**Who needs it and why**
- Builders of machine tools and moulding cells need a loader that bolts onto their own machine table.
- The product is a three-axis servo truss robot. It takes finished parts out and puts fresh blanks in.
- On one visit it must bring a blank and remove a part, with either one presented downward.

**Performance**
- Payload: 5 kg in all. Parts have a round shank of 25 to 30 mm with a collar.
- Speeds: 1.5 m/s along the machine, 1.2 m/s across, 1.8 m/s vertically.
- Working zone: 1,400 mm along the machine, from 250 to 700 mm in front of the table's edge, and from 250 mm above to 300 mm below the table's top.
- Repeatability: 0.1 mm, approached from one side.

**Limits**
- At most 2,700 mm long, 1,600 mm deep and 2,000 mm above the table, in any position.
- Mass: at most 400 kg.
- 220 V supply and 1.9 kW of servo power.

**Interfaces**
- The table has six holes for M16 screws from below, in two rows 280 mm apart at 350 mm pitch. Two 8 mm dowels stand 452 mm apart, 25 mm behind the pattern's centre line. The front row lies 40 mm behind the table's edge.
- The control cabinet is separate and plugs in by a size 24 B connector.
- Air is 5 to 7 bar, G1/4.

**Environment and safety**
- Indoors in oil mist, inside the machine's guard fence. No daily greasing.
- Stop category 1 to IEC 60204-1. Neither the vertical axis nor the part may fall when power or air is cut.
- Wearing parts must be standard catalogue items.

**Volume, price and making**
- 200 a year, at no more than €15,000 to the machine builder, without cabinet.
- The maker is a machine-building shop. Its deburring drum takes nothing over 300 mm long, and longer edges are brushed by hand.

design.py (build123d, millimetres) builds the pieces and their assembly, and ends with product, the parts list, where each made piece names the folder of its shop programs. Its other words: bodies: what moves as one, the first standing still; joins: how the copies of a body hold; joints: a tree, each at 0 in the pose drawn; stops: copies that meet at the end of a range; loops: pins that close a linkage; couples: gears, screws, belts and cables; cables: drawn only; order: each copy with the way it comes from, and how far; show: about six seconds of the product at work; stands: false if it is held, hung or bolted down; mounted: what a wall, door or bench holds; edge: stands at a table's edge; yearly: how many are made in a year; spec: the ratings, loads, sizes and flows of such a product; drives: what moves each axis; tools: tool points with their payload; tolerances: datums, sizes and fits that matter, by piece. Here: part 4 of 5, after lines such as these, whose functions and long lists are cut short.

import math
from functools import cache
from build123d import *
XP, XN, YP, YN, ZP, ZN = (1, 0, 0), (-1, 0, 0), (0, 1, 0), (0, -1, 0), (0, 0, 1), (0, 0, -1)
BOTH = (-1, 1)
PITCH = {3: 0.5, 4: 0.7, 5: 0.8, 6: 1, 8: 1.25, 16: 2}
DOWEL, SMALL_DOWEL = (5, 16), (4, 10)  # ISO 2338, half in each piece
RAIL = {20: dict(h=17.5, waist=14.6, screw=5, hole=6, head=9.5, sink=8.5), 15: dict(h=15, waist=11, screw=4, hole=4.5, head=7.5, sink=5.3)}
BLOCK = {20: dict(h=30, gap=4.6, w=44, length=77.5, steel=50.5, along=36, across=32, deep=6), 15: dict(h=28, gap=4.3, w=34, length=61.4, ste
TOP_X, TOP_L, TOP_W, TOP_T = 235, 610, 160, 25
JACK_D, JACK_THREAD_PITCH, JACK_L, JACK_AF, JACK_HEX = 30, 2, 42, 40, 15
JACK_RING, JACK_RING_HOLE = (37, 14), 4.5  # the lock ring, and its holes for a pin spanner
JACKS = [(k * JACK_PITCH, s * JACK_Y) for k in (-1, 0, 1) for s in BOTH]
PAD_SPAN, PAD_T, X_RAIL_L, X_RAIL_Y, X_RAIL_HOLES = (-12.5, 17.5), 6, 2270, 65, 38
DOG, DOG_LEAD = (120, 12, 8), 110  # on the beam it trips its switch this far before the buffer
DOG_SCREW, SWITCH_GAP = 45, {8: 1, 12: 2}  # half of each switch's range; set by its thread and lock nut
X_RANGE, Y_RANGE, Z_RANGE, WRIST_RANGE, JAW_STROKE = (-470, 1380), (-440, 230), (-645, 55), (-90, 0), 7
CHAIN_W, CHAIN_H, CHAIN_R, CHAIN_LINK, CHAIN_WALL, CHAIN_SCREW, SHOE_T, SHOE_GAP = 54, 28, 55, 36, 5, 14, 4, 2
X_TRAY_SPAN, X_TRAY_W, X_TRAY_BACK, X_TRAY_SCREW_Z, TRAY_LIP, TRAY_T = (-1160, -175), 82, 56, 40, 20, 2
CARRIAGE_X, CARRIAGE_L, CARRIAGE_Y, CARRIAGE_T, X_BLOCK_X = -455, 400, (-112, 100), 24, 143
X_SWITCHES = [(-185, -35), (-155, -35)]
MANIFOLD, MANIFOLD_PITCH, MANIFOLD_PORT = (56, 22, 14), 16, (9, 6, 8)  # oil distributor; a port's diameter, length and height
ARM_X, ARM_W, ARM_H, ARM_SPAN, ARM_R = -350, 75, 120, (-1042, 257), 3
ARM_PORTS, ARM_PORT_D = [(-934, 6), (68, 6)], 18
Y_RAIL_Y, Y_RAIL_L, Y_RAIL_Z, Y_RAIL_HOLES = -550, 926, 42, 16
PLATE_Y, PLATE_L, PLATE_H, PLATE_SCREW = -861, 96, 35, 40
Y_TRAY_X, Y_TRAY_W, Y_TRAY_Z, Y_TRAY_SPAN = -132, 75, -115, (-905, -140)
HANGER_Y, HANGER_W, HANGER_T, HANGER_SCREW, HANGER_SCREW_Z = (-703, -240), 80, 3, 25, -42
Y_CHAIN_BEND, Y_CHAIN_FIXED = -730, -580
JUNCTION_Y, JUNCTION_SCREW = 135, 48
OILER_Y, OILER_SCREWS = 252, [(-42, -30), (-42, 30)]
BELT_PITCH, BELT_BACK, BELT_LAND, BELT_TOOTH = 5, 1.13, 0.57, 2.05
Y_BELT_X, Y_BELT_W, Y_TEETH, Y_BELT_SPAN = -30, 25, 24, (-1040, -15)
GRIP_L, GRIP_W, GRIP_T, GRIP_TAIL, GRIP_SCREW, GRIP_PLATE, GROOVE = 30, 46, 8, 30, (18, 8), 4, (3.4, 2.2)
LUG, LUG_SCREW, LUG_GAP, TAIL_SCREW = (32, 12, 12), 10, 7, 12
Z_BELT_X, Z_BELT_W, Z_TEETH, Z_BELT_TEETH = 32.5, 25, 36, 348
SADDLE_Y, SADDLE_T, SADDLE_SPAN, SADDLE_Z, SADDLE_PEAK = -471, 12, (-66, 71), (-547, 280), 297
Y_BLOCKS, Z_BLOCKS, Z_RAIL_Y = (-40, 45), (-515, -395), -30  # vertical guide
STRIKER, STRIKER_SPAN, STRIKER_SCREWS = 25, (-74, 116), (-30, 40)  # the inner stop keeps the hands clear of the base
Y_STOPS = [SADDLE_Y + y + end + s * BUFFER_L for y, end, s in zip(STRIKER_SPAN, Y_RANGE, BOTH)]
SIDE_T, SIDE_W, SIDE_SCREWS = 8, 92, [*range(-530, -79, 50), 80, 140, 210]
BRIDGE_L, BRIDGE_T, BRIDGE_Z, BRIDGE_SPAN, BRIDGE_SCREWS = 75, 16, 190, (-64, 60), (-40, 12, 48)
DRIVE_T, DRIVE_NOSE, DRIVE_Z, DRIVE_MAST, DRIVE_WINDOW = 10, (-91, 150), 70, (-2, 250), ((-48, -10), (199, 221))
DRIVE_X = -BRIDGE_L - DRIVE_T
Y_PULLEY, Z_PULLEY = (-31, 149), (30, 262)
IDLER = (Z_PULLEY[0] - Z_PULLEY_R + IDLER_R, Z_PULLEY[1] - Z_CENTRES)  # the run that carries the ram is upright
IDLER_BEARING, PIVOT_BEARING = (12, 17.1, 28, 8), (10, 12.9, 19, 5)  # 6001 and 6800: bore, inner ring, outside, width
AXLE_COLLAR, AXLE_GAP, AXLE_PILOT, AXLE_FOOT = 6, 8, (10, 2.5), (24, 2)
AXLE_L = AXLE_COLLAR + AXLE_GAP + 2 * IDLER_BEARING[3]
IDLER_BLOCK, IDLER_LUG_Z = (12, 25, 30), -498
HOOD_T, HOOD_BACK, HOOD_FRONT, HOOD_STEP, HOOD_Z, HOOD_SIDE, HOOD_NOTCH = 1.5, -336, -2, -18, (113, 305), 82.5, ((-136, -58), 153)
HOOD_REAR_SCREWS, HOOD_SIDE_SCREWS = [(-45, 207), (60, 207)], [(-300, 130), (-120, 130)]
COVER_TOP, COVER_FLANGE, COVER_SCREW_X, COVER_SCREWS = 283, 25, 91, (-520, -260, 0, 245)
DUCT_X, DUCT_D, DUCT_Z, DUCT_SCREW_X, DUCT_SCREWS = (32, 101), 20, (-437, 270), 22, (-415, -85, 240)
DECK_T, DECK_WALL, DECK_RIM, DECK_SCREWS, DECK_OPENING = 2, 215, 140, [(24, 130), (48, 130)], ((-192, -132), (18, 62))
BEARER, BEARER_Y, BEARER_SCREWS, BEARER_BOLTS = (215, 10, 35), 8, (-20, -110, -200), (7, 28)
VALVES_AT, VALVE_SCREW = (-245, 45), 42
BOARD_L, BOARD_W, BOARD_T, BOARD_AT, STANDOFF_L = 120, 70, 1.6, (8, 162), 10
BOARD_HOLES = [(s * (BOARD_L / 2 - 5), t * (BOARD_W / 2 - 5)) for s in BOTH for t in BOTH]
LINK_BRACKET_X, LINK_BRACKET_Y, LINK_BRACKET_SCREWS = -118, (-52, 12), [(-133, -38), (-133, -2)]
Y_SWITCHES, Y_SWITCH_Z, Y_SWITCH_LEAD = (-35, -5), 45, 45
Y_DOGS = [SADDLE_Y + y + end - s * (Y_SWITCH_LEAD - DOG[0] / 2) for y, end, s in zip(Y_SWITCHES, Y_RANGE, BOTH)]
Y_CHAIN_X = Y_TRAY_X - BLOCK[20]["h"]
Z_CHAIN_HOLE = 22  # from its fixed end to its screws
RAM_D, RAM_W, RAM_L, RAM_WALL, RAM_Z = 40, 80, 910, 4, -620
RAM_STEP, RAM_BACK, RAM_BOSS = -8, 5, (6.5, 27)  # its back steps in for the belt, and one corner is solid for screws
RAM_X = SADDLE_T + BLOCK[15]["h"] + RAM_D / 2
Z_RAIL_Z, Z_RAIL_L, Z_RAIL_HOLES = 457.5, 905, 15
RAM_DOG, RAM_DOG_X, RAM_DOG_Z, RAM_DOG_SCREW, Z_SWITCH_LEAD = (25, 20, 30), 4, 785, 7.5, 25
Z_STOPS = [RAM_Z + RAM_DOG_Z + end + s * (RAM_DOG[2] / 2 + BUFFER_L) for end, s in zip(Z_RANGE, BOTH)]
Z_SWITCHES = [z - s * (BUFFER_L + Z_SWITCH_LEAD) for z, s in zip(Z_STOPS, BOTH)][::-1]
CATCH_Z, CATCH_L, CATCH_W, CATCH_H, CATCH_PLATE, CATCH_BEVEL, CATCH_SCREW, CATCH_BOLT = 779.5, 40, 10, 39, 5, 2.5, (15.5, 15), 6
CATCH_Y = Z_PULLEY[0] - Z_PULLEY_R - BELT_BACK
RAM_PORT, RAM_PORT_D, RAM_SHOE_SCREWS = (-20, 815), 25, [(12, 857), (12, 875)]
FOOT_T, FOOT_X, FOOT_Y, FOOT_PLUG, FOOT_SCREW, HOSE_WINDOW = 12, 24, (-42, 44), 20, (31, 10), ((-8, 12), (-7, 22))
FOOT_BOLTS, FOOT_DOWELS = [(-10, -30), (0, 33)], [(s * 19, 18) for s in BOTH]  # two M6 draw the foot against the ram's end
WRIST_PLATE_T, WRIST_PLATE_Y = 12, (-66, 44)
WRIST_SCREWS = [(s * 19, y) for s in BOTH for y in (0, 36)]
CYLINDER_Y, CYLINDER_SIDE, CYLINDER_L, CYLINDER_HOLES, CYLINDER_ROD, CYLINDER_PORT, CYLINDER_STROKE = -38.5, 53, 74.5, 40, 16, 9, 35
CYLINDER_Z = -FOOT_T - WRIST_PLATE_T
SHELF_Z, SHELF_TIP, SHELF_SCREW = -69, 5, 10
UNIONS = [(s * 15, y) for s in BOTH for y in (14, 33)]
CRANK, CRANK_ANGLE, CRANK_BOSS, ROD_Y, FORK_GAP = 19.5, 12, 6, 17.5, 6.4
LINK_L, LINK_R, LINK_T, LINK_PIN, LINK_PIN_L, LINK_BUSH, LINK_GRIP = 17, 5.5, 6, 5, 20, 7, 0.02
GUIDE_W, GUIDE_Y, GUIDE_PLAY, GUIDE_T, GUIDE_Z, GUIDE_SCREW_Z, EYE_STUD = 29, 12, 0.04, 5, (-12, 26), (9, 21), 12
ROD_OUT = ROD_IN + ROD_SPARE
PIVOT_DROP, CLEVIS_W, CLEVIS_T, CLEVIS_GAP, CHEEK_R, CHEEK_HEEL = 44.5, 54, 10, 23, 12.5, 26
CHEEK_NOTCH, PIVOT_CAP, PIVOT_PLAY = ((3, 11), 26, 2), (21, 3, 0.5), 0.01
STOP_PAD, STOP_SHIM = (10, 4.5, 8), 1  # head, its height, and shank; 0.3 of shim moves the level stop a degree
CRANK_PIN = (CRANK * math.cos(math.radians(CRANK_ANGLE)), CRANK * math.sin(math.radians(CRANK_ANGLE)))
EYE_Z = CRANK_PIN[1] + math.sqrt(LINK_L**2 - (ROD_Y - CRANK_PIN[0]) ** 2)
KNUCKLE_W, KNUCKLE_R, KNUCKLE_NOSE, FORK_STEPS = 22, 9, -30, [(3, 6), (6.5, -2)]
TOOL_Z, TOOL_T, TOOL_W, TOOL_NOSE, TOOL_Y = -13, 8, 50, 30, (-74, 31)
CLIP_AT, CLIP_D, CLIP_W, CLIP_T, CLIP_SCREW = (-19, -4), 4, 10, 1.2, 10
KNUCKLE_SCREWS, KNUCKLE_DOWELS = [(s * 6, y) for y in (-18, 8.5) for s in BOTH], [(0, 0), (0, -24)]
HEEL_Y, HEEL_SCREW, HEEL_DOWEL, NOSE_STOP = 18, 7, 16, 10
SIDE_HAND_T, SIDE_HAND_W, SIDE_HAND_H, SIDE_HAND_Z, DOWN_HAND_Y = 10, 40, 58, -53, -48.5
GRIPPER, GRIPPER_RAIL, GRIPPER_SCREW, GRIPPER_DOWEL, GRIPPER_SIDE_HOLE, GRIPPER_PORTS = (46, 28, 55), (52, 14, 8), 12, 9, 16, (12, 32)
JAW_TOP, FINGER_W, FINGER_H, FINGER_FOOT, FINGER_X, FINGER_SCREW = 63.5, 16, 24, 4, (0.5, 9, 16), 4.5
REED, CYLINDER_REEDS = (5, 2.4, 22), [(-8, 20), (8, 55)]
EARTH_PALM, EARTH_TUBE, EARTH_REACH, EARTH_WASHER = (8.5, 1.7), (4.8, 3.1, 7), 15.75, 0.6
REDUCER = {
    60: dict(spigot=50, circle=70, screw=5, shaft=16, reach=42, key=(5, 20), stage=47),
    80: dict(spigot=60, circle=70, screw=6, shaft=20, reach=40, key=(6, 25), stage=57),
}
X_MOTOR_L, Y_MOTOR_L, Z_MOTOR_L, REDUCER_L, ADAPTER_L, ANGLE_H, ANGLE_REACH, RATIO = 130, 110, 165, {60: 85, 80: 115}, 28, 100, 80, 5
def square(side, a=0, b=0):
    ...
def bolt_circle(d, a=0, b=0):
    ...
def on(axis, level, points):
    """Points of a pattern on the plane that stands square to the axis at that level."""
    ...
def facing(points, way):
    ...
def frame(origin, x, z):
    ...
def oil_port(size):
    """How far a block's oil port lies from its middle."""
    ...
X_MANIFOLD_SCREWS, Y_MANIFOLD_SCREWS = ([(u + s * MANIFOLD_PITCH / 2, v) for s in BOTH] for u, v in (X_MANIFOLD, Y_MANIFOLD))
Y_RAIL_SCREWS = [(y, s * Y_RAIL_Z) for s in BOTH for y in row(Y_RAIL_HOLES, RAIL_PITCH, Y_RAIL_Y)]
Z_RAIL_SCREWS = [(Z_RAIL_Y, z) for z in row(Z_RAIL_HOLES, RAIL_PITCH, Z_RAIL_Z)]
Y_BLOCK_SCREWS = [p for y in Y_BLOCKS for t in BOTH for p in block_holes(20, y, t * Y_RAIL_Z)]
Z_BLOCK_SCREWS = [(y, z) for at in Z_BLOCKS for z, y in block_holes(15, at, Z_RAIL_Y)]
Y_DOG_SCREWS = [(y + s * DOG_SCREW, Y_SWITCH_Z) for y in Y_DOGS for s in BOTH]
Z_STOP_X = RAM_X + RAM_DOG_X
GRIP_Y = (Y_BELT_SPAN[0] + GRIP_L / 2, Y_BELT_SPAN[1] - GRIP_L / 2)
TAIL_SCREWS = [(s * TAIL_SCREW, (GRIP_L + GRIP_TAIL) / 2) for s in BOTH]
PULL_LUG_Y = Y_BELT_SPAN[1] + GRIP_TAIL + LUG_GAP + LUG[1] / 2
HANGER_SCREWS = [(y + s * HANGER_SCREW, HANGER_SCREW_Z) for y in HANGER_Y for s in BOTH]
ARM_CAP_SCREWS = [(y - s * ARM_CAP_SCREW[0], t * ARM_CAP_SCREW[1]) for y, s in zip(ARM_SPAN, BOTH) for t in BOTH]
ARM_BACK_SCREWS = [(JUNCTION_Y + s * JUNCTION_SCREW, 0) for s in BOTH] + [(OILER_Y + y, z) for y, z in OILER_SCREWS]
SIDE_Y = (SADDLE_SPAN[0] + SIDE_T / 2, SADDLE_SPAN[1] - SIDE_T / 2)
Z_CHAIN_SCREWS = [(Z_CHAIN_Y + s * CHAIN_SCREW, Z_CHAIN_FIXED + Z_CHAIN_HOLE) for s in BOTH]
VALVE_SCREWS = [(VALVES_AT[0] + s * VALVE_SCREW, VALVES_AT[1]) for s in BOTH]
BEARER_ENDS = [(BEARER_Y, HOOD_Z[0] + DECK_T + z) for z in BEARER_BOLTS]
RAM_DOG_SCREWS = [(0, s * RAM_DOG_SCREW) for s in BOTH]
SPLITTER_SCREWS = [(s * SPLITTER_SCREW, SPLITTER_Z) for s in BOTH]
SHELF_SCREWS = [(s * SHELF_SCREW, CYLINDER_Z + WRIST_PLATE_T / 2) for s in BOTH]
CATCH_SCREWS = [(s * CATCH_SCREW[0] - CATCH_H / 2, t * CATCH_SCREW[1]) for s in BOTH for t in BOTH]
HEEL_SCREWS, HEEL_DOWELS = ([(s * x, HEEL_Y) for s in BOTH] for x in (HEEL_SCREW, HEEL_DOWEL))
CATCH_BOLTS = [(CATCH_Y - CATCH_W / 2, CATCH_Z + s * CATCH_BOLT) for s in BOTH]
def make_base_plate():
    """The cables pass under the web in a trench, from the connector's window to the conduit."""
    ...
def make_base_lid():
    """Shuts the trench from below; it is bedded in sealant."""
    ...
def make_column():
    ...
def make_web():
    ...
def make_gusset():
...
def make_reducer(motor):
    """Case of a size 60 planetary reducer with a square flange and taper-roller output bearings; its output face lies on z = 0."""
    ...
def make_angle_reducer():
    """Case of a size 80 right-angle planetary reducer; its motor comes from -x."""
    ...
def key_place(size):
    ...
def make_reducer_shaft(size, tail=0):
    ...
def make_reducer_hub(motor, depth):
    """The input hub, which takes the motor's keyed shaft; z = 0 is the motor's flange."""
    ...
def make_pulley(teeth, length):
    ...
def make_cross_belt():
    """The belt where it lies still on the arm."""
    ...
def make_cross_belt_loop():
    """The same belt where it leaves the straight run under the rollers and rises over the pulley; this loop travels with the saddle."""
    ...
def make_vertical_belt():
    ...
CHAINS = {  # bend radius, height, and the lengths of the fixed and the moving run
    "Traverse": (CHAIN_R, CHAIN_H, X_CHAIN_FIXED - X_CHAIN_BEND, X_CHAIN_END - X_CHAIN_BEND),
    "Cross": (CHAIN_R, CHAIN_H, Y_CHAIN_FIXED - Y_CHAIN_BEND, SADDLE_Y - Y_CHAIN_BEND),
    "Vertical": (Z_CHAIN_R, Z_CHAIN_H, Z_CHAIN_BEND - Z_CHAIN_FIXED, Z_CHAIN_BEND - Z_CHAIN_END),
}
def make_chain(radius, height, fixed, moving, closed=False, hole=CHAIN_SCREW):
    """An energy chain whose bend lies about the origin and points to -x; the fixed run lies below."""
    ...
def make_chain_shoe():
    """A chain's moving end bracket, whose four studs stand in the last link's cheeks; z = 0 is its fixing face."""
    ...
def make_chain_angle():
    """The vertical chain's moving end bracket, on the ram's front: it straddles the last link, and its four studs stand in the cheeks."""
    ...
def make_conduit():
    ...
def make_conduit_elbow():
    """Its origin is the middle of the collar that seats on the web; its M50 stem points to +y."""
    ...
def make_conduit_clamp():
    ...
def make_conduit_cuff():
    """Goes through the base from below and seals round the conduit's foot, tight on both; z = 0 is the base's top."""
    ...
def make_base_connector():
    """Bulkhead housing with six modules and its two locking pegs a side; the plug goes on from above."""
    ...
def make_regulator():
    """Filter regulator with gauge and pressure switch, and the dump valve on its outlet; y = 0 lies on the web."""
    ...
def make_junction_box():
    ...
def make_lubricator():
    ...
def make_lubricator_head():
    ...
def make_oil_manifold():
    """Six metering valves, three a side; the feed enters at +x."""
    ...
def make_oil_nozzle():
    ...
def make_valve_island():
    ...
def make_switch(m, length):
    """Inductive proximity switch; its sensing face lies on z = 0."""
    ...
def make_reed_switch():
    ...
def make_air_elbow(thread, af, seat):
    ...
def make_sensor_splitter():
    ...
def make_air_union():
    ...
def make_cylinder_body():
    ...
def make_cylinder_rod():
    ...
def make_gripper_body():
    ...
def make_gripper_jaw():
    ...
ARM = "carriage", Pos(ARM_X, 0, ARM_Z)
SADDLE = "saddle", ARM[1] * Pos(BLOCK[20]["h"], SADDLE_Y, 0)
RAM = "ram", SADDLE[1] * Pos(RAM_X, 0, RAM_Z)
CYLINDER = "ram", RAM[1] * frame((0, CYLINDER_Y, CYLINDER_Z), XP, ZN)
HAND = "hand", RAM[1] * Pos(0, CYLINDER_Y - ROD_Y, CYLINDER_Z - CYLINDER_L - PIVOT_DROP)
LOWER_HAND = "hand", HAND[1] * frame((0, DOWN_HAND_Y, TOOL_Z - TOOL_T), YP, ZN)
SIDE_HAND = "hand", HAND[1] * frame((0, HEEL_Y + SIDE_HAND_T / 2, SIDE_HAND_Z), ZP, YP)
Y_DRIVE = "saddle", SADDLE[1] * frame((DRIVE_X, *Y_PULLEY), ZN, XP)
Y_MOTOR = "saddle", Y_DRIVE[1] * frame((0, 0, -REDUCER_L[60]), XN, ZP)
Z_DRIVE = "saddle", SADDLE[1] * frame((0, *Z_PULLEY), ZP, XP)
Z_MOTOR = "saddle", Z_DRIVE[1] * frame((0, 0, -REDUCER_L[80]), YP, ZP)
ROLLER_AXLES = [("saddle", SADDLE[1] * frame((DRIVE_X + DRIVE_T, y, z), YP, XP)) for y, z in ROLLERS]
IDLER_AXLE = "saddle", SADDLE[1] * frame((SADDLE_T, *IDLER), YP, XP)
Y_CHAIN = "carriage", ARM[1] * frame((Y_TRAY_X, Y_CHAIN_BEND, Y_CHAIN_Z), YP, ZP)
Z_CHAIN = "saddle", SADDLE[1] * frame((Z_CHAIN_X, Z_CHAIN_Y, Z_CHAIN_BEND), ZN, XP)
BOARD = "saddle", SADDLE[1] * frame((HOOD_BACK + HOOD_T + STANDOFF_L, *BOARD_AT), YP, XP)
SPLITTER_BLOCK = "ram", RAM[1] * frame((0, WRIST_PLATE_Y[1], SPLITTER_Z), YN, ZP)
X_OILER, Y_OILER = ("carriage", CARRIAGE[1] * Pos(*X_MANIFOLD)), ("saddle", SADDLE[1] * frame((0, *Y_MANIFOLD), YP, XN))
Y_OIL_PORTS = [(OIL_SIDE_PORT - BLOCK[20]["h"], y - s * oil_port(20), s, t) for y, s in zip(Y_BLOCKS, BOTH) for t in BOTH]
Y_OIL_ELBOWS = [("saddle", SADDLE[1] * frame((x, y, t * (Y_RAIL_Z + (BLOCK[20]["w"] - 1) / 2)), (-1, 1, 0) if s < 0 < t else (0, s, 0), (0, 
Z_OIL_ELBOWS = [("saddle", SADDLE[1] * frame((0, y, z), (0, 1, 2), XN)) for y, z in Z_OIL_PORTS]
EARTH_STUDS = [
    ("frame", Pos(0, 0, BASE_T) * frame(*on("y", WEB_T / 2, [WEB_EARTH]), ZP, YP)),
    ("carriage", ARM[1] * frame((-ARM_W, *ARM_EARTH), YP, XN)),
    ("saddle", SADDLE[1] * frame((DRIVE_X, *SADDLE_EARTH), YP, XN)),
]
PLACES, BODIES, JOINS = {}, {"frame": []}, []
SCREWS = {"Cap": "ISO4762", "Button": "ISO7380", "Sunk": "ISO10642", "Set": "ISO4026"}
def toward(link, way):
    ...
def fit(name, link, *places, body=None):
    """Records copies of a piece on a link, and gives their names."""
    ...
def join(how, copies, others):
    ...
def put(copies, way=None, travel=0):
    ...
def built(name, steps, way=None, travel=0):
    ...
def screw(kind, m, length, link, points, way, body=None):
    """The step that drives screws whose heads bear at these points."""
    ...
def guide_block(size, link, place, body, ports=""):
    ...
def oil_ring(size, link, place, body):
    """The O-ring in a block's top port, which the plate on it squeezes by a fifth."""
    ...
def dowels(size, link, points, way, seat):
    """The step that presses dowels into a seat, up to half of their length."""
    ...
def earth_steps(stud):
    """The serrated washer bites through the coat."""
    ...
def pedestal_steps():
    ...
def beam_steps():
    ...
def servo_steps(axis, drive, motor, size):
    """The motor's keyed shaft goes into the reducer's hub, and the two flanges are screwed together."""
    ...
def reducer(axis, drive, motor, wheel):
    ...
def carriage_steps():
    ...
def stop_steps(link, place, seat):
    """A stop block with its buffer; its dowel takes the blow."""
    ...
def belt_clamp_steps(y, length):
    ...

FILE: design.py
def arm_steps():
    top, back, rail_h = ARM_H / 2, -ARM_W, RAIL[20]["h"]
    rails = fit("Cross rail", ARM, *[frame((0, Y_RAIL_Y, s * Y_RAIL_Z), YP, XP) for s in BOTH])
    plugs = fit("Rail plug", ARM, *facing(on("x", rail_h, Y_RAIL_SCREWS), XP))
    join("press", plugs, [rail for rail in rails for _ in range(Y_RAIL_HOLES)])
    steps = [put(rails, XP, 30), screw("Cap", 5, 16, ARM, on("x", rail_h - RAIL[20]["sink"], Y_RAIL_SCREWS), XP), put(plugs, XP, 10)]
    ports = fit("Port plug", ARM, *facing(on("x", 0, ARM_PORTS), XP))
    join("snap", ports, ["Cross arm-1"])
    tray_points = [(Y_TRAY_X, y) for y, _ in HANGER_SCREWS]
    pan, studs = fit("Arm tray", ARM, Pos(Y_TRAY_X, 0, Y_TRAY_Z)), fit("Clinch stud", ARM, *facing(on("z", Y_TRAY_Z + TRAY_T, tray_points), ZN))
    join("press", studs, pan)
    tray = [
        put(pan), put(studs, ZP, 15), put(fit("Tray hanger", ARM, *[Pos(back, y, Y_TRAY_Z) for y in HANGER_Y]), ZN, 100),
        put(fit("Lock nut M4", ARM, *facing(on("z", Y_TRAY_Z - HANGER_T, tray_points), ZN)), ZN, 10),
    ]
    return steps + [
        *stop_steps(ARM, frame((0, Y_STOPS[1], 0), YP, XP), ["Cross arm-1"]),
        put(ports, XP, 15), put(fit("Direction plate", ARM, frame((0, PLATE_Y, 0), YP, XP)), XP, 30),
        screw("Button", 3, 6, ARM, [(1, PLATE_Y + s * PLATE_SCREW, 0) for s in BOTH], XP),
        *[put(fit("Arm cap", ARM, frame((back / 2, y, 0), XP, (0, 0, s))), (0, s, 0), 20) for y, s in zip(ARM_SPAN, BOTH)],
        screw("Button", 4, 12, ARM, on("x", back, ARM_CAP_SCREWS), XN),
        put(fit("Switch dog", ARM, *[frame((back, y, Y_SWITCH_Z), YP, XN) for y in Y_DOGS]), XN, 20),
        screw("Sunk", 4, 16, ARM, on("x", back - DOG[2], Y_DOG_SCREWS), XN),
        *earth_steps(EARTH_STUDS[1]),
        put(fit("Junction box", ARM, Pos(back, JUNCTION_Y, 0)), XN, 30), screw("Button", 5, 10, ARM, on("x", back - 3, ARM_BACK_SCREWS[:2]), XN),
        put(fit("Lubricator", ARM, Pos(back, OILER_Y, 0)) + fit("Lubricator head", ARM, Pos(back, OILER_Y, 0)), XN, 30),
        screw("Button", 5, 10, ARM, on("x", back - 4, ARM_BACK_SCREWS[2:]), XN),
        *built("arm tray", tray, XN, 60), screw("Button", 5, 10, ARM, on("x", back - HANGER_T, HANGER_SCREWS), XN),
        put(fit("Cross chain", Y_CHAIN) + fit("Chain shoe", SADDLE, frame((Y_CHAIN_X, 0, SHOE_Z), YP, ZP)), ZP, 180),
        screw("Button", 4, 6, ARM, [(Y_TRAY_X + s * CHAIN_SCREW, Y_CHAIN_FIXED - CHAIN_SCREW, Y_TRAY_Z) for s in BOTH], ZN),
        put(fit("Belt anchor", ARM, Pos(Y_BELT_X, GRIP_Y[0], top)) + fit("Belt tensioner", ARM, Pos(Y_BELT_X, GRIP_Y[1], top)) + fit("Pull lug", ARM, Pos(Y_BELT_X, PULL_LUG_Y, top)), ZP, 20),
        screw("Cap", 5, 16, ARM, [(Y_BELT_X + x, GRIP_Y[1] + y, top + GRIP_T) for x, y in TAIL_SCREWS], ZP),
        screw("Cap", 5, 20, ARM, [(Y_BELT_X + s * LUG_SCREW, PULL_LUG_Y, top + LUG[2]) for s in BOTH], ZP),
        screw("Cap", 4, 30, ARM, [(Y_BELT_X, PULL_LUG_Y + LUG[1] / 2, top + GRIP_T / 2)], YP),
        put(fit("Cross belt", ARM, frame((Y_BELT_X, Y_BELT_SPAN[0], top + GRIP_T + BELT_LAND), YP, XP)), ZP, 20),
        *belt_clamp_steps(GRIP_Y[1], 12),
    ]


def bearing_steps(number, inner_link, outer_body, seat, levels):
    """Sealed bearings, pressed into their seats; levels are (z, the side that each comes from)."""
    steps = []
    for z, s in levels:
        outer = fit(f"Bearing {number} outer ring", inner_link, Pos(0, 0, z), body=outer_body)
        join("press", outer, seat)
        steps.append(put(outer + fit(f"Bearing {number} inner ring", inner_link, Pos(0, 0, z)), toward(inner_link, (0, 0, s)), 20))
    return steps


def idler_steps(name, link, body, grip, length):
    wheel = fit(name, link, body=body)
    steps = [put(wheel), *bearing_steps(6001, link, body, wheel, [(AXLE_COLLAR, -1), (AXLE_L - IDLER_BEARING[3], 1)]), put(fit("Idler axle", link), XN, 40)]
    steps += [put(fit("Washer M5", link, Pos(0, 0, AXLE_L)), XP, 20), screw("Button", 5, 8, link, [(0, 0, AXLE_L + 1)], ZP)]
    return [*built(body, steps, XP, 40), screw("Cap", 6, length, link, [(0, 0, -grip)], ZN)]


def pulley_steps(axis, drive, motor, middle, flange):
    body, key = axis.lower() + " pulley", key_place(60)
    return [
        *built(axis.lower() + " reducer", [put(reducer(axis, drive, motor, body)), put(fit("Key 5x20", drive, key, body=body), toward(drive, XP), 10)], XN, 130),
        screw("Cap", 5, 16, drive, on("z", flange - 5.5, bolt_circle(REDUCER[60]["circle"])), ZP),
        put(fit(f"{axis} pulley", drive, Pos(0, 0, middle), body=body), XP, 40),
        screw("Set", 4, 6, drive, [(key.position.X + REDUCER[60]["key"][0] + 6, 0, middle)], XP, body=body),
    ]

def cross_block_steps():
    """Each block has an elbow in the side port that looks away from the striker, and a plug in the other."""
    steps = []
    for k, ((x, y, s, t), elbow) in enumerate(zip(Y_OIL_PORTS, Y_OIL_ELBOWS)):
        place = frame((-BLOCK[20]["h"], y + s * oil_port(20), t * Y_RAIL_Z), (0, -s, 0), XP)
        plug = screw("Set", 5, 6, SADDLE, [(x, y, t * (Y_RAIL_Z - (BLOCK[20]["w"] - 1) / 2))], (0, 0, -t))
        steps += built(f"cross block {k + 1}", [put(guide_block(20, SADDLE, place, "saddle", " side")), put(fit("Oil elbow M5", elbow), (0, 0, t), 10), plug], XN, 40)
    return steps + [screw("Cap", 5, 12, SADDLE, on("x", SADDLE_T - 5.5, Y_BLOCK_SCREWS), XP)]


def catch_steps():
    catch = "ram", RAM[1] * Pos(RAM_STEP, CATCH_Y, CATCH_Z)
    return [put(fit("Catch block", catch), XP, 50), put(fit("Catch plate", catch), YP, 5), screw("Button", 4, 16, catch, on("y", -CATCH_W, CATCH_SCREWS), YN)]


def inner_side_steps():
    side, inner = fit("Inner side", SADDLE, Pos(0, SIDE_Y[1], 0)), SADDLE_SPAN[1]
    return [
        put(side), *[step for z, s in zip(Z_STOPS, BOTH) for step in stop_steps(SADDLE, frame((Z_STOP_X, inner - SIDE_T, z), (0, 0, s), YN), side)],
        put(fit("Proximity switch M8", SADDLE, *facing([(Z_STOP_X, RAM_W / 2 + RAM_DOG[1] + SWITCH_GAP[8], z) for z in Z_SWITCHES], YP)), YP, 15),
        put(fit("Nut M8", SADDLE, *facing([(Z_STOP_X, inner, z) for z in Z_SWITCHES], YP)), YP, 15),
    ]


def saddle_steps():
    """The saddle is built on the bench and slid onto its rails from the arm's outer end."""
    saddle = [
        put(fit("Saddle", SADDLE)), put(fit("Striker", SADDLE), XN, 10), screw("Cap", 6, 16, SADDLE, [(SADDLE_T - 6.5, y, 0) for y in STRIKER_SCREWS], XP),
        *cross_block_steps(),
        put(fit("Jack lug", SADDLE, frame((0, IDLER[0], IDLER_LUG_Z), YP, XN)), XN, 10),
        screw("Cap", 5, 20, SADDLE, [(-LUG[2], IDLER[0] + s * LUG_SCREW, IDLER_LUG_Z) for s in BOTH], XN),
        put([copy for elbow in Z_OIL_ELBOWS for copy in fit("Oil elbow M5", elbow)], XN, 10),
        put(fit("Oil manifold", Y_OILER), XN, 10), screw("Cap", 4, 20, SADDLE, on("x", -MANIFOLD[2], Y_MANIFOLD_SCREWS), XN),
    ]
    wall, x = LINK_BRACKET_X, -BLOCK[20]["h"] - ARM_W - DOG[2] - SWITCH_GAP[8]
    hanger, hanger_nuts = fit("Chain bracket", SADDLE), fit("Clinch nut", SADDLE, *facing(on("z", HOOD_Z[0] - HANGER_T, LINK_BRACKET_SCREWS), ZN))
    join("press", hanger_nuts, hanger)
    bracket = [
        put(hanger), put(hanger_nuts, ZN, 10),
        put(fit("Proximity switch M8", SADDLE, *facing([(x, y, Y_SWITCH_Z) for y in Y_SWITCHES], XN)), XP, 25),
        put(fit("Nut M8", SADDLE, *facing([(wall - HANGER_T, y, Y_SWITCH_Z) for y in Y_SWITCHES], XN)), XN, 15),
    ]
    deck, floor = fit("Deck", SADDLE), HOOD_Z[0] + DECK_T
    standoffs = fit("Standoff", BOARD, *[Pos(x, y, -STANDOFF_L) for x, y in BOARD_HOLES])
    nuts = [put(fit("Clinch nut", SADDLE, *facing(points, way)), way, 10) for points, way in DECK_NUTS]
    join("press", standoffs + [nut for step in nuts for nut in step["put"]], deck)
    electrics = [
        put(deck), *nuts, put(fit("Deck grommet", SADDLE, Pos(0, 0, HOOD_Z[0])), ZP, 10), put(standoffs, XN, 15), put(fit("IO board", BOARD), XP, 20), screw("Button", 3, 6, BOARD, on("z", BOARD_T, BOARD_HOLES), ZP),
        put(fit("Valve island", SADDLE, Pos(*VALVES_AT, floor)), ZP, 110), screw("Button", 4, 8, SADDLE, on("z", floor + 4, VALVE_SCREWS), ZP),
        *built("chain bracket", bracket, ZN, 20), screw("Button", 4, 8, SADDLE, on("z", floor, LINK_BRACKET_SCREWS), ZP),
        put(fit("Deck bearer", SADDLE, Pos(DRIVE_X, BEARER_Y, floor)), ZP, 110), screw("Button", 4, 8, SADDLE, [(DRIVE_X + x, BEARER_Y, HOOD_Z[0]) for x in BEARER_SCREWS], ZN),
    ]
    drive = [
        put(fit("Drive plate", SADDLE, Pos(DRIVE_X, 0, 0))), put(fit("Bridge", SADDLE, Pos(0, 0, BRIDGE_Z)), XP, 10),
        screw("Cap", 6, 20, SADDLE, [(DRIVE_X, y, BRIDGE_Z) for y in BRIDGE_SCREWS], XN),
        *earth_steps(EARTH_STUDS[2]),
        *pulley_steps("Cross", Y_DRIVE, Y_MOTOR, Y_BELT_X - BLOCK[20]["h"] - DRIVE_X, DRIVE_T),
        *idler_steps("Back roller", ROLLER_AXLES[0], "outer roller", DRIVE_T, 16), *idler_steps("Back roller", ROLLER_AXLES[1], "inner roller", DRIVE_T, 16),
        *servo_steps("Cross", Y_DRIVE, Y_MOTOR, 60),
        *built("deck", electrics, XN, 250), screw("Cap", 4, 14, SADDLE, on("x", DRIVE_X + DRIVE_T, DECK_SCREWS), XP),
        screw("Cap", 5, 20, SADDLE, on("x", DRIVE_X + DRIVE_T, BEARER_ENDS), XP),
    ]
    saddle += [
        *pulley_steps("Vertical", Z_DRIVE, Z_MOTOR, Z_BELT_X, SADDLE_T),
        *servo_steps("Vertical", Z_DRIVE, Z_MOTOR, 80),
        put(fit("Idler block", SADDLE, Pos(0, *IDLER)), XN, 20), *idler_steps("Belt idler", IDLER_AXLE, "idler", SADDLE_T + IDLER_BLOCK[0], 30),
        # The endless belt is looped over both wheels while the idler is slack
        {"put": fit("Vertical belt", SADDLE, frame((Z_BELT_X, *Z_PULLEY), ZN, XN)), "in_place": "wound"},
        screw("Cap", 5, 25, SADDLE, [(-LUG[2] / 2, IDLER[0], IDLER[1] + IDLER_BLOCK[2] / 2 + 25)], ZP),
        *catch_steps(),
        put(fit("Outer side", SADDLE, Pos(0, SIDE_Y[0], 0)), XP, 60), *built("inner side", inner_side_steps(), YP, 40),
        screw("Cap", 4, 20, SADDLE, [(0, y, z) for y in SIDE_Y for z in SIDE_SCREWS], XN),
        *built("cross drive", drive, YN, 200), screw("Cap", 6, 16, SADDLE, [(SADDLE_T - 6.5, y, BRIDGE_Z) for y in BRIDGE_SCREWS], XP),
    ]
    return [
        *built("saddle", saddle, YN, SADDLE_Y + STRIKER_SPAN[1] - ARM_SPAN[0] + 20),
        *stop_steps(ARM, frame((0, Y_STOPS[0], 0), YN, XP), ["Cross arm-1"]),
        {"put": fit("Cross belt loop", SADDLE, frame((Y_BELT_X - BLOCK[20]["h"], *Y_PULLEY), YP, XP)), "in_place": "threaded"},
        *belt_clamp_steps(GRIP_Y[0], 20),
        screw("Button", 4, 8, SADDLE, [(Y_CHAIN_X + s * CHAIN_SCREW, -CHAIN_LINK / 2, SHOE_Z + HANGER_T) for s in BOTH], ZP),
    ]


def ram_steps():
    front, back = RAM_D / 2, -RAM_D / 2
    tube, foot, bushing = fit("Ram", RAM), fit("Ram foot", RAM), fit("Ram bushing", RAM, *facing(on("x", front, [RAM_PORT]), XP))
    join("snap", bushing, tube)
    rail, plugs = fit("Vertical rail", RAM, frame((back, Z_RAIL_Y, Z_RAIL_Z), ZP, XN)), fit("Rail plug 15", RAM, *facing(on("x", back - RAIL[15]["h"], Z_RAIL_SCREWS), XN))
    join("press", plugs, rail)
    ram = [
        put(tube), put(rail, XN, 20),
        screw("Cap", 4, 16, RAM, on("x", back - RAIL[15]["h"] + RAIL[15]["sink"], Z_RAIL_SCREWS), XN), put(plugs, XN, 10),
        put(bushing, XP, 10), put(fit("Ram dog", RAM, Pos(0, RAM_W / 2, RAM_DOG_Z)), YP, 10),
        screw("Sunk", 6, 30, RAM, [(x, RAM_W / 2 + RAM_DOG[1], RAM_DOG_Z + z) for x, z in RAM_DOG_SCREWS], YP),
    ]
    for z in Z_BLOCKS[::-1]:
        place = frame((RAM_X + back, Z_RAIL_Y, z), ZP, XN)
        ram += [put(guide_block(15, SADDLE, place, "saddle"), ZN, z - RAM_Z + 40), put(oil_ring(15, SADDLE, place, "saddle"), XN, 10)]
    ram += [
        put(foot, ZN, FOOT_PLUG + 5), screw("Cap", 6, 20, RAM, on("z", 6.5 - FOOT_T, FOOT_BOLTS), ZN),
        screw("Button", 4, 12, RAM, [(front, s * FOOT_SCREW[0], FOOT_SCREW[1]) for s in BOTH], XP),
        dowels(DOWEL, RAM, on("z", -FOOT_T, FOOT_DOWELS), ZN, foot),
    ]
    return [
        *built("ram", ram, XP, 100), screw("Cap", 4, 16, SADDLE, on("x", 0, Z_BLOCK_SCREWS), XN),
        put(fit("Cap screw M5x16", RAM, *facing(on("x", RAM_STEP + RAM_BACK, CATCH_BOLTS), XP)), XP, RAM_D + 5),
        put(fit("Vertical chain", Z_CHAIN) + fit("Chain angle", RAM, Pos(front, 0, 0)), ZP, 100),
        screw("Cap", 4, 14, SADDLE, on("x", DRIVE_X, Z_CHAIN_SCREWS), XN), screw("Button", 4, 6, RAM, on("x", front + 2, RAM_SHOE_SCREWS), XP),
    ]


def gripper_elbows(link, gap):
    return [(link[0], link[1] * frame((0, -GRIPPER[1] / 2, z), (lean, 0, -1), YN)) for z, lean in zip(GRIPPER_PORTS, (1 if gap else 0, 1))]


def gripper_steps(name, link, gap):
    """A gripper with its dowels, switch, fingers and fittings; gap is how far each jaw stands open."""
    jaws = [(f"{name} jaw {k + 1}", link[1] * Rot(Z=180 * k) * Pos(gap, 0, 0)) for k in range(2)]
    unit = fit("Gripper", link) + fit("Gripper switch", link, Pos(-7 if gap else 7, (REED[1] - GRIPPER[1]) / 2, 20)) + fit("Gripper jaw", jaws[0])
    steps = [put(unit), put(fit("Gripper jaw", jaws[1]), toward(link, XN), GRIPPER_RAIL[0])]
    steps.append(dowels(SMALL_DOWEL, link, [(0, s * GRIPPER_DOWEL, 0) for s in BOTH], ZN, unit[:1]))
    for jaw in jaws:
        steps += [put(fit("Finger", jaw, Pos(0, 0, JAW_TOP)), toward(jaw, ZP), 10), screw("Sunk", 3, 8, jaw, [(FINGER_SCREW, 0, JAW_TOP + FINGER_FOOT)], ZP)]
    return steps + [put(fit("Air elbow M5", (link[0], Pos()), *[place[1] for place in gripper_elbows(link, gap)]), XN, 10)]


def hand_steps():
    """Both grippers on the tool plate; each pair of dowels goes into a hole and a slot."""
    under = TOOL_Z - TOOL_T
    tool, plate = fit("Tool plate", HAND, Pos(0, 0, TOOL_Z)), fit("Hand plate", HAND, Pos(0, HEEL_Y, under))
    side = [
        put(plate), dowels(SMALL_DOWEL, HAND, on("z", under, HEEL_DOWELS), ZP, plate), *built("side gripper", gripper_steps("side", SIDE_HAND, JAW_STROKE), YP, 10),
        screw("Sunk", 5, 20, SIDE_HAND, [(s * GRIPPER_SCREW, 0, -SIDE_HAND_T) for s in BOTH], ZN),
    ]
    return [
        put(tool),
        put(fit("Cable clip", HAND, frame((*CLIP_AT, under), XP, ZN)), ZN, 10), screw("Button", 4, 10, HAND, [(CLIP_AT[0] + CLIP_SCREW, CLIP_AT[1], under - 2 * CLIP_T)], ZN),
        *built("side hand", side, ZN, 90), screw("Sunk", 5, 20, HAND, on("z", TOOL_Z, HEEL_SCREWS), ZP),
        *built("lower gripper", gripper_steps("lower", LOWER_HAND, 0), ZN, 10),
        screw("Sunk", 5, 16, LOWER_HAND, [(s * GRIPPER_SCREW, 0, -TOOL_T) for s in BOTH], ZN),
    ]


def linkage_steps(knuckle):
    """The link runs on two bushes, on pins that are pressed through the knuckle's fork and the rod eye's."""
    crank, eye, rod_end = Vector(0, *CRANK_PIN), Vector(0, ROD_Y, EYE_Z), PIVOT_DROP - ROD_OUT
    link, rod_eye = fit("Link", HAND, frame((eye + crank) / 2, eye - crank, XP), body="links"), fit("Rod eye", HAND, Pos(0, ROD_Y, rod_end), body="piston")
    bushes = fit("Link bush", HAND, *facing([p - Vector(LINK_T / 2, 0, 0) for p in (crank, eye)], XP), body="links")
    pins = [fit("Link pin", HAND, *facing([p - Vector(LINK_PIN_L / 2, 0, 0)], XP), body=body) for p, body in ((crank, "hand"), (eye, "piston"))]
    join("press", bushes, link)
    join("press", sum(pins, []), knuckle + rod_eye)
    return [
        put(knuckle), *built("link", [put(link), put(bushes, XP, 10)], ZP, 20), put(pins[0], XP, 25), put(rod_eye, ZP, 20), put(pins[1], XP, 30),
        screw("Set", 8, 20, HAND, [(0, ROD_Y, rod_end + EYE_STUD)], ZP, body="piston"),
    ]


def wrist_steps():
    knuckle, clevis, pivot = fit("Knuckle", HAND), fit("Clevis", HAND, body="ram"), ("hand", HAND[1] * frame((0, 0, 0), YP, XP))
    cylinder = [
        put(fit("Wrist cylinder", CYLINDER) + fit("Piston rod", CYLINDER, body="piston") + fit("Cylinder switch", CYLINDER, *[frame(((REED[1] - CYLINDER_SIDE) / 2, y, z), YP, ZP) for y, z in CYLINDER_REEDS])),
        put(fit("Port elbow", CYLINDER, *[frame((0, -CYLINDER_SIDE / 2, z), ZN, YN) for z in (CYLINDER_PORT, CYLINDER_L - CYLINDER_PORT)]), YP, 20),
    ]
    fork = [put(clevis)]
    for points, way in ((LEVEL_STOPS, ZN), (TURNED_STOPS, YN)):
        seats = facing(points, way)
        fork += [put(fit("Stop shim", HAND, *seats, body="ram"), way, 10), put(fit("Stop pad", HAND, *[seat * Pos(0, 0, STOP_SHIM) for seat in seats], body="ram"), way, 12)]
    wrist = [*linkage_steps(knuckle), *built("cylinder", cylinder, ZP, 20), *built("clevis", fork, YN, 140), put(fit("Pivot pin", pivot), XP, CLEVIS_W + 5)]
    for s in BOTH:
        way, width = (0, 0, s), PIVOT_BEARING[3]
        wrist += [
            put(fit("Pivot spacer", pivot, *facing([(0, 0, s * KNUCKLE_W / 2)], way)), (s, 0, 0), 20),
            *bearing_steps(6800, pivot, "ram", clevis, [(s * (CLEVIS_W / 2 - k * width) - width / 2, s) for k in (1.5, 0.5)]),
            put(fit("Pivot cap", pivot, *facing([(0, 0, s * CLEVIS_W / 2)], way)), (s, 0, 0), 10), screw("Sunk", 4, 12, pivot, [(0, 0, s * (CLEVIS_W / 2 + PIVOT_CAP[1]))], way),
        ]
    wrist += [
        put(fit("Guide plate", HAND, Pos(0, CHEEK_HEEL, 0), body="ram"), YP, 20), screw("Button", 5, 16, HAND, on("y", CHEEK_HEEL + GUIDE_T, GUIDE_SCREWS), YP, body="ram"),
        put(fit("Wrist plate", RAM, Pos(0, 0, CYLINDER_Z)), ZP, 10), screw("Cap", 5, 90, CYLINDER, on("z", 5.5 - WRIST_PLATE_T, square(CYLINDER_HOLES)), ZN),
        dowels(SMALL_DOWEL, HAND, on("z", TOOL_Z, KNUCKLE_DOWELS), ZN, knuckle),
        *built("hands", hand_steps(), ZN, 20), screw("Cap", 5, 16, HAND, on("z", TOOL_Z - TOOL_T, KNUCKLE_SCREWS), ZN),
    ]
    back = WRIST_PLATE_Y[1] + TRAY_T
    shelf = [
        put(fit("Hose shelf", RAM)), put(fit("Air union", RAM, *facing(on("z", SHELF_Z - TRAY_T, UNIONS), ZP)), ZN, 20), put(fit("Nut M10", RAM, *facing(on("z", SHELF_Z, UNIONS), ZP)), ZP, 20),
        put(fit("Sensor splitter", SPLITTER_BLOCK), YN, 10), screw("Button", 3, 6, RAM, on("y", back, SPLITTER_SCREWS), YP),
    ]
    return [
        *built("wrist", wrist, ZN, 30),
        *[{"put": fit("Cap screw M5x20", RAM, *facing([(x, y, CYLINDER_Z) for x, y in WRIST_SCREWS if s * x > 0], ZN)), "path": [[0, 0, -22], [0, 80, 0]]} for s in BOTH],
        *built("hose shelf", shelf, YP, 70), screw("Button", 4, 8, RAM, on("y", back, SHELF_SCREWS), YP),
    ]


def cover_steps():
    face = SADDLE_SPAN[1] + HOOD_T
    hood, side = fit("Hood", SADDLE), fit("Hood side", SADDLE)
    join("weld", side, hood)  # TIG, ground flush
    return [
        {"group": "hood", "steps": [put(hood), put(side, YP, 20)]}, {"put": ["@hood"], "path": [[0, 0, 40], [-460, 0, 0]]},
        screw("Button", 4, 6, SADDLE, on("x", HOOD_BACK, HOOD_REAR_SCREWS), XN), screw("Button", 4, 6, SADDLE, on("y", HOOD_SIDE, HOOD_SIDE_SCREWS), YP),
        put(fit("Front cover", SADDLE), XP, 40), screw("Button", 4, 8, SADDLE, [(COVER_SCREW_X, face, z) for z in COVER_SCREWS], YP),
        put(fit("Side duct", SADDLE, Pos(0, SADDLE_SPAN[1], 0)), YP, 30), screw("Button", 4, 8, SADDLE, [(DUCT_SCREW_X, face, z) for z in DUCT_SCREWS], YP),
    ]


ORDER = pedestal_steps() + beam_steps() + carriage_steps() + arm_steps() + saddle_steps() + ram_steps() + wrist_steps() + cover_steps()


def copies(name, piece):
    return [place * piece for place in PLACES[name]]


if __name__ == "__main__":
    assembly = Compound(children=[
        *copies("Base plate", make_base_plate()),  # Base plate
        *copies("Base lid", make_base_lid()),  # Base lid
        *copies("Web", make_web()),  # Web
        *copies("Column", make_column()),  # Column
        *copies("Gusset", make_gusset()),  # Gusset
        *copies("Brace", make_brace()),  # Brace
        *copies("Top plate", make_top_plate()),  # Top plate
        *copies("Conduit elbow", make_conduit_elbow()),  # Conduit elbow
        *copies("Conduit", make_conduit()),  # Conduit
        *copies("Conduit clamp", make_conduit_clamp()),  # Conduit clamp
        *copies("Conduit cuff", make_conduit_cuff()),  # Conduit cuff
        *copies("Base connector", make_base_connector()),  # Base connector
        *copies("Nut M50", make_nut(50, 60, 6)),  # Nut M50
        *copies("Filter regulator", make_regulator()),  # Filter regulator
        *copies("Serrated washer M5", make_ring(5.3, 10, EARTH_WASHER)),  # Serrated washer M5
        *copies("Earth lug", make_earth_lug()),  # Earth lug
        *copies("Jack sleeve", make_jack_sleeve()),  # Jack sleeve
        *copies("Jack ring", make_jack_ring()),  # Jack ring
        *copies("Beam", make_beam()),  # Beam
        *copies("Rail pad", make_rail_pad()),  # Rail pad
        *copies("Rack pad", make_rack_pad()),  # Rack pad
        *copies("Nut bar", make_nut_bar()),  # Nut bar
        *copies("Traverse rail", make_rail(20, X_RAIL_L, X_RAIL_HOLES)),  # Traverse rail
        *copies("Rack", make_rack()),  # Rack
        *copies("Switch dog", make_switch_dog()),  # Switch dog
        *copies("Guide block 20", make_block(20)),  # Guide block 20
        *copies("Ball return 20", make_ball_return(20)),  # Ball return 20
        *copies("Ball return 20 side", make_ball_return(20, side_ports=True)),  # Ball return 20 side
        *copies("Wiper 20", make_wiper(20)),  # Wiper 20
        *copies("Stop bar", make_stop_bar()),  # Stop bar
        *copies("Stop horn", make_stop_horn()),  # Stop horn
        *copies("Buffer", make_buffer()),  # Buffer
        *copies("Beam cap", make_beam_cap()),  # Beam cap
        *copies("Beam tray", make_beam_tray()),  # Beam tray
        *copies("Traverse chain", make_chain(*CHAINS["Traverse"])),  # Traverse chain
        *copies("Carriage", make_carriage()),  # Carriage
        *copies("Dowel 8x50", make_dowel(8, 50)),  # Dowel 8x50
        *copies("Dowel 5x16", make_dowel(*DOWEL)),  # Dowel 5x16
        *copies("Dowel 4x10", make_dowel(*SMALL_DOWEL)),  # Dowel 4x10
        *copies("Arm bracket", make_arm_bracket()),  # Arm bracket
        *copies("Arm seat", make_arm_seat()),  # Arm seat
        *copies("Cross arm", make_cross_arm()),  # Cross arm
        *copies("Traverse reducer", make_angle_reducer()),  # Traverse reducer
        *copies("Traverse reducer shaft", make_reducer_shaft(80, ANGLE_H + 18)),  # Traverse reducer shaft
        *copies("Traverse reducer hub", make_reducer_hub(80, ANGLE_REACH - 12.2)),  # Traverse reducer hub
        *copies("Reducer plate", make_reducer_plate()),  # Reducer plate
        *copies("Key 6x25", make_key(80)),  # Key 6x25
        *copies("Pinion", make_pinion()),  # Pinion
        *copies("Chain arm", make_chain_arm()),  # Chain arm
        *copies("Chain shoe", make_chain_shoe()),  # Chain shoe
        *copies("Proximity switch M12", make_switch(12, 70)),  # Proximity switch M12
        *copies("Nut M12", make_nut(12, 18, 6)),  # Nut M12
        *copies("Servo rotor 80", make_rotor(80)),  # Servo rotor 80
        *copies("Traverse servo", make_motor(80, X_MOTOR_L)),  # Traverse servo
        *copies("Cross rail", make_rail(20, Y_RAIL_L, Y_RAIL_HOLES)),  # Cross rail
        *copies("Rail plug", make_rail_plug(20, 2.2)),  # Rail plug
        *copies("Rail plug 15", make_rail_plug(15, 1.1)),  # Rail plug 15
        *copies("Port plug", make_port_plug()),  # Port plug
        *copies("Arm tray", make_arm_tray()),  # Arm tray
        *copies("Clinch stud", make_clinch_stud()),  # Clinch stud
        *copies("Tray hanger", make_tray_hanger()),  # Tray hanger
        *copies("Lock nut M4", make_lock_nut()),  # Lock nut M4
        *copies("Stop block", make_stop_block()),  # Stop block
        *copies("Direction plate", make_direction_plate()),  # Direction plate
        *copies("Arm cap", make_arm_cap()),  # Arm cap
        *copies("Junction box", make_junction_box()),  # Junction box
        *copies("Lubricator", make_lubricator()),  # Lubricator
        *copies("Lubricator head", make_lubricator_head()),  # Lubricator head
        *copies("Oil manifold", make_oil_manifold()),  # Oil manifold
        *copies("Oil elbow M5", make_air_elbow(5, 8, 4)),  # Oil elbow M5
        *copies("Oil nozzle", make_oil_nozzle()),  # Oil nozzle
        *copies("Oil ring", make_oil_ring()),  # Oil ring
        *copies("Cross chain", make_chain(*CHAINS["Cross"])),  # Cross chain
        *copies("Belt anchor", make_belt_anchor()),  # Belt anchor
        *copies("Belt tensioner", make_belt_tensioner()),  # Belt tensioner
        *copies("Pull lug", make_pull_lug()),  # Pull lug
        *copies("Cross belt", make_cross_belt()),  # Cross belt
        *copies("Belt plate", make_belt_plate()),  # Belt plate
        *copies("Saddle", make_saddle()),  # Saddle
        *copies("Striker", make_striker()),  # Striker
        *copies("Jack lug", make_jack_lug()),  # Jack lug
        *copies("Chain bracket", make_chain_bracket()),  # Chain bracket
        *copies("Clinch nut", make_clinch_nut()),  # Clinch nut
        *copies("Proximity switch M8", make_switch(8, 22)),  # Proximity switch M8
        *copies("Nut M8", make_nut(8, 13, 4)),  # Nut M8
        *copies("Deck", make_deck()),  # Deck
        *copies("Standoff", make_ring(3, 4.2, STANDOFF_L)),  # Standoff
        *copies("Deck grommet", make_deck_grommet()),  # Deck grommet
        *copies("IO board", make_io_board()),  # IO board
        *copies("Valve island", make_valve_island()),  # Valve island
        *copies("Deck bearer", make_deck_bearer()),  # Deck bearer
        *copies("Drive plate", make_drive_plate()),  # Drive plate
        *copies("Bridge", make_bridge()),  # Bridge
        *copies("Cross reducer", make_reducer(60)),  # Cross reducer
        *copies("Cross reducer shaft", make_reducer_shaft(60)),  # Cross reducer shaft
        *copies("Cross reducer hub", make_reducer_hub(60, REDUCER_L[60] - REDUCER[60]["stage"])),  # Cross reducer hub
        *copies("Key 5x20", make_key(60)),  # Key 5x20
        *copies("Cross pulley", make_pulley(Y_TEETH, Y_BELT_W + 4)),  # Cross pulley
        *copies("Back roller", make_back_roller()),  # Back roller
        *copies("Bearing 6001 outer ring", make_outer_ring(IDLER_BEARING)),  # Bearing 6001 outer ring
        *copies("Bearing 6001 inner ring", make_inner_ring(IDLER_BEARING)),  # Bearing 6001 inner ring
        *copies("Idler axle", make_idler_axle()),  # Idler axle
        *copies("Washer M5", make_ring(5.3, 15, 1)),  # Washer M5
        *copies("Servo rotor 60", make_rotor(60)),  # Servo rotor 60

        *copies("Cross servo", make_motor(60, Y_MOTOR_L)),  # Cross servo
        *copies("Outer side", make_outer_side()),  # Outer side
        *copies("Cross belt loop", make_cross_belt_loop()),  # Cross belt loop
        *copies("Vertical reducer", make_reducer(80)),  # Vertical reducer
        *copies("Vertical reducer shaft", make_reducer_shaft(60)),  # Vertical reducer shaft
        *copies("Vertical reducer hub", make_reducer_hub(80, REDUCER_L[80] - REDUCER[60]["stage"])),  # Vertical reducer hub
        *copies("Vertical pulley", make_pulley(Z_TEETH, Z_BELT_W + 5)),  # Vertical pulley
        *copies("Brake servo rotor", make_rotor(80)),  # Brake servo rotor
        *copies("Vertical servo", make_motor(80, Z_MOTOR_L)),  # Vertical servo
        *copies("Idler block", make_idler_block()),  # Idler block
        *copies("Belt idler", make_belt_idler()),  # Belt idler
        *copies("Vertical belt", make_vertical_belt()),  # Vertical belt
        *copies("Ram", make_ram()),  # Ram
        *copies("Ram bushing", make_ram_bushing()),  # Ram bushing
        *copies("Vertical rail", make_rail(15, Z_RAIL_L, Z_RAIL_HOLES)),  # Vertical rail
        *copies("Catch block", make_catch_block()),  # Catch block
        *copies("Catch plate", make_catch_plate()),  # Catch plate
        *copies("Ram dog", make_ram_dog()),  # Ram dog
        *copies("Guide block 15", make_block(15)),  # Guide block 15
        *copies("Ball return 15", make_ball_return(15)),  # Ball return 15
        *copies("Wiper 15", make_wiper(15)),  # Wiper 15
        *copies("Ram foot", make_ram_foot()),  # Ram foot
        *copies("Chain angle", make_chain_angle()),  # Chain angle
        *copies("Inner side", make_inner_side()),  # Inner side
        *copies("Vertical chain", make_chain(*CHAINS["Vertical"], closed=True, hole=Z_CHAIN_HOLE)),  # Vertical chain
        *copies("Hand plate", make_hand_plate()),  # Hand plate
        *copies("Gripper", make_gripper_body()),  # Gripper
        *copies("Gripper switch", make_reed_switch()),  # Gripper switch
        *copies("Gripper jaw", make_gripper_jaw()),  # Gripper jaw
        *copies("Finger", make_finger()),  # Finger
        *copies("Air elbow M5", make_air_elbow(5, 8, 4)),  # Air elbow M5
        *copies("Rod eye", make_rod_eye()),  # Rod eye
        *copies("Knuckle", make_knuckle()),  # Knuckle
        *copies("Link bush", make_ring(LINK_PIN + 0.03, LINK_BUSH + 0.04, LINK_T)),  # Link bush
        *copies("Wrist cylinder", make_cylinder_body()),  # Wrist cylinder
        *copies("Piston rod", make_cylinder_rod()),  # Piston rod
        *copies("Cylinder switch", make_reed_switch()),  # Cylinder switch
        *copies("Port elbow", make_air_elbow(9.73, 13, 6)),  # Port elbow
        *copies("Link", make_link()),  # Link
        *copies("Link pin", make_dowel(LINK_PIN, LINK_PIN_L)),  # Link pin
        *copies("Clevis", make_clevis()),  # Clevis
        *copies("Guide plate", make_guide_plate()),  # Guide plate
        *copies("Pivot pin", make_pivot_pin()),  # Pivot pin
        *copies("Pivot spacer", make_pivot_spacer()),  # Pivot spacer
        *copies("Pivot cap", make_pivot_cap()),  # Pivot cap
        *copies("Bearing 6800 outer ring", make_outer_ring(PIVOT_BEARING)),  # Bearing 6800 outer ring
        *copies("Bearing 6800 inner ring", make_inner_ring(PIVOT_BEARING)),  # Bearing 6800 inner ring
        *copies("Stop shim", make_ring(5, 10, STOP_SHIM)),  # Stop shim
        *copies("Stop pad", make_stop_pad()),  # Stop pad
        *copies("Tool plate", make_tool_plate()),  # Tool plate
        *copies("Cable clip", make_cable_clip()),  # Cable clip
        *copies("Wrist plate", make_wrist_plate()),  # Wrist plate
        *copies("Hose shelf", make_hose_shelf()),  # Hose shelf
        *copies("Air union", make_air_union()),  # Air union
        *copies("Nut M10", make_nut(10, 16, 5)),  # Nut M10
        *copies("Sensor splitter", make_sensor_splitter()),  # Sensor splitter
        *copies("Hood", make_hood()),  # Hood
        *copies("Hood side", make_hood_side()),  # Hood side
        *copies("Front cover", make_front_cover()),  # Front cover
        *copies("Side duct", make_side_duct()),  # Side duct
        *copies("Button screw M3x6", make_screw("Button", 3, 6)),  # Button screw M3x6
        *copies("Button screw M4x6", make_screw("Button", 4, 6)),  # Button screw M4x6
        *copies("Button screw M4x8", make_screw("Button", 4, 8)),  # Button screw M4x8
        *copies("Button screw M4x10", make_screw("Button", 4, 10)),  # Button screw M4x10
        *copies("Button screw M4x12", make_screw("Button", 4, 12)),  # Button screw M4x12
        *copies("Button screw M4x16", make_screw("Button", 4, 16)),  # Button screw M4x16
        *copies("Button screw M5x8", make_screw("Button", 5, 8)),  # Button screw M5x8
        *copies("Button screw M5x10", make_screw("Button", 5, 10)),  # Button screw M5x10
        *copies("Button screw M5x16", make_screw("Button", 5, 16)),  # Button screw M5x16
        *copies("Cap screw M4x12", make_screw("Cap", 4, 12)),  # Cap screw M4x12
        *copies("Cap screw M4x14", make_screw("Cap", 4, 14)),  # Cap screw M4x14
        *copies("Cap screw M4x16", make_screw("Cap", 4, 16)),  # Cap screw M4x16
        *copies("Cap screw M4x20", make_screw("Cap", 4, 20)),  # Cap screw M4x20
        *copies("Cap screw M4x30", make_screw("Cap", 4, 30)),  # Cap screw M4x30
        *copies("Cap screw M5x12", make_screw("Cap", 5, 12)),  # Cap screw M5x12
        *copies("Cap screw M5x16", make_screw("Cap", 5, 16)),  # Cap screw M5x16
        *copies("Cap screw M5x20", make_screw("Cap", 5, 20)),  # Cap screw M5x20
        *copies("Cap screw M5x25", make_screw("Cap", 5, 25)),  # Cap screw M5x25
        *copies("Cap screw M5x60", make_screw("Cap", 5, 60)),  # Cap screw M5x60
        *copies("Cap screw M5x90", make_screw("Cap", 5, 90)),  # Cap screw M5x90
        *copies("Cap screw M6x16", make_screw("Cap", 6, 16)),  # Cap screw M6x16
        *copies("Cap screw M6x20", make_screw("Cap", 6, 20)),  # Cap screw M6x20
        *copies("Cap screw M6x30", make_screw("Cap", 6, 30)),  # Cap screw M6x30
        *copies("Cap screw M8x35", make_screw("Cap", 8, 35)),  # Cap screw M8x35
        *copies("Cap screw M8x45", make_screw("Cap", 8, 45)),  # Cap screw M8x45
        *copies("Cap screw M16x80", make_screw("Cap", 16, 80)),  # Cap screw M16x80
        *copies("Set screw M4x6", make_screw("Set", 4, 6)),  # Set screw M4x6
        *copies("Set screw M5x6", make_screw("Set", 5, 6)),  # Set screw M5x6
        *copies("Set screw M8x20", make_screw("Set", 8, 20)),  # Set screw M8x20
        *copies("Sunk screw M3x8", make_screw("Sunk", 3, 8)),  # Sunk screw M3x8
        *copies("Sunk screw M4x8", make_screw("Sunk", 4, 8)),  # Sunk screw M4x8
        *copies("Sunk screw M4x12", make_screw("Sunk", 4, 12)),  # Sunk screw M4x12
        *copies("Sunk screw M4x16", make_screw("Sunk", 4, 16)),  # Sunk screw M4x16
        *copies("Sunk screw M5x16", make_screw("Sunk", 5, 16)),  # Sunk screw M5x16
        *copies("Sunk screw M5x20", make_screw("Sunk", 5, 20)),  # Sunk screw M5x20
        *copies("Sunk screw M6x20", make_screw("Sunk", 6, 20)),  # Sunk screw M6x20
        *copies("Sunk screw M6x30", make_screw("Sunk", 6, 30)),  # Sunk screw M6x30
        *copies("Sunk screw M8x30", make_screw("Sunk", 8, 30)),  # Sunk screw M8x30
        *copies("Sunk screw M8x35", make_screw("Sunk", 8, 35)),  # Sunk screw M8x35
    ])

# ---------------------------------------------------------------- pieces
STEEL, SHEET, ALLOY, SECTION, C45 = "mild steel S235", "steel DC01", "aluminium 6061-T6", "aluminium 6063-T6", "steel C45"
WHITE, BLACK, GREEN, BRIGHT, BLACKENED, ZINC = "#f2f2f4 paint", "#141414 paint", "#5a9a28 paint", "aluminium", "blackened steel", "zinc steel"
MADE = {
    (STEEL, WHITE): ["Base plate", "Column", "Web", "Gusset", "Brace", "Top plate"],
    (STEEL, BLACK): ["Beam", "Rail pad", "Rack pad", "Nut bar"],
    (STEEL, BLACKENED): ["Stop horn", "Stop bar", "Stop block", "Belt plate", "Pull lug", "Ram dog", "Link"],
    (STEEL, ZINC): ["Switch dog", "Chain arm", "Jack lug", "Idler block", "Catch plate"],
    (C45, BLACKENED): ["Jack sleeve", "Jack ring", "Idler axle"],
    (C45, "nickel"): ["Pivot pin", "Pivot spacer", "Pivot cap", "Guide plate", "Finger"],
    ("phosphor bronze", "bronze"): ["Rod eye"],
    (SHEET, WHITE): ["Beam tray", "Arm tray", "Tray hanger", "Hose shelf"],
    (SHEET, ZINC): ["Base lid", "Deck", "Chain bracket"],
    (SHEET, GREEN): ["Hood", "Hood side", "Front cover"],
    (SHEET, "#9cc84a paint"): ["Side duct"],
    (ALLOY, "#59626e paint"): ["Beam cap"],
    (ALLOY, WHITE): ["Arm seat", "Arm cap"],
    (ALLOY, "#181818 anodised"): ["Carriage", "Drive plate", "Back roller", "Belt anchor", "Belt tensioner", "Knuckle", "Tool plate", "Hand plate"],
    (ALLOY, BRIGHT): ["Reducer plate", "Saddle", "Striker", "Outer side", "Inner side", "Bridge", "Deck bearer", "Belt idler", "Catch block", "Ram foot", "Wrist plate", "Clevis"],
    (SECTION, WHITE): ["Cross arm"],
    (SECTION, BRIGHT): ["Ram"],
    ("aluminium A356", WHITE): ["Arm bracket"],
    ("aluminium 5052-H32", "#e0b52e paint"): ["Direction plate"],
    ("FR4", "green"): ["IO board"],
}
PIECES = {name: {"folder": name.lower().replace(" ", "_"), "material": material, "finish": finish} for (material, finish), names in MADE.items() for name in names}


def threads(points, way, d, length, pitch=None, male=False):
    """Threads that begin at these points, on faces looking toward way."""
    return [{"male": male, "d": d, "pitch": pitch or PITCH[d], "from": list(p), "to": list(Vector(p) - Vector(way) * length)} for p in points]


def bought(name, sold_as, material, finish, grams, *tapped):
    PIECES[name] = {"bought": sold_as, "material": material, "finish": finish, "grams": grams, **({"threads": sum(tapped, [])} if tapped else {})}


PIECES["Top plate"]["threads"] = threads(on("z", TOP_T, JACKS), ZP, JACK_D, TOP_T, JACK_THREAD_PITCH)
PIECES["Carriage"]["threads"] = threads(on("z", 0, X_SWITCHES), ZP, 12, CARRIAGE_T, 1)
PIECES["Chain bracket"]["threads"] = threads([(LINK_BRACKET_X, y, Y_SWITCH_Z) for y in Y_SWITCHES], XP, 8, HANGER_T, 1)
PIECES["Inner side"]["threads"] = threads([(Z_STOP_X, SIDE_T / 2, z) for z in Z_SWITCHES], YP, 8, SIDE_T, 1)
PIECES["Jack sleeve"]["threads"] = threads([(0, 0, JACK_L)], ZP, JACK_D, JACK_L - 5.5, JACK_THREAD_PITCH, male=True)
PIECES["Jack ring"]["threads"] = threads([(0, 0, JACK_RING[1])], ZP, JACK_D, JACK_RING[1], JACK_THREAD_PITCH)
PIECES.update({name: {"bought": f"{SCREWS[name.split()[0]]} {name.split()[2]}", "finish": BLACKENED if name.startswith(("Cap", "Set", "Sunk")) else ZINC} for name in PLACES if " screw " in name})
PIECES.update({f"Nut M{m}": {"bought": f"ISO4035 M{m}x1"} for m in (8, 10, 12)})
PIECES.update({name: {"bought": f"ISO2338 {name.split()[1]}"} for name in PLACES if name.startswith("Dowel")})
PIECES.update({name: {"bought": sold_as} for name, sold_as in (("Oil ring", "ORING 5x1"), ("Clinch nut", "CLINCH M4"), ("Clinch stud", "STUD M4x12"), ("Lock nut M4", "ISO10511 M4"))})
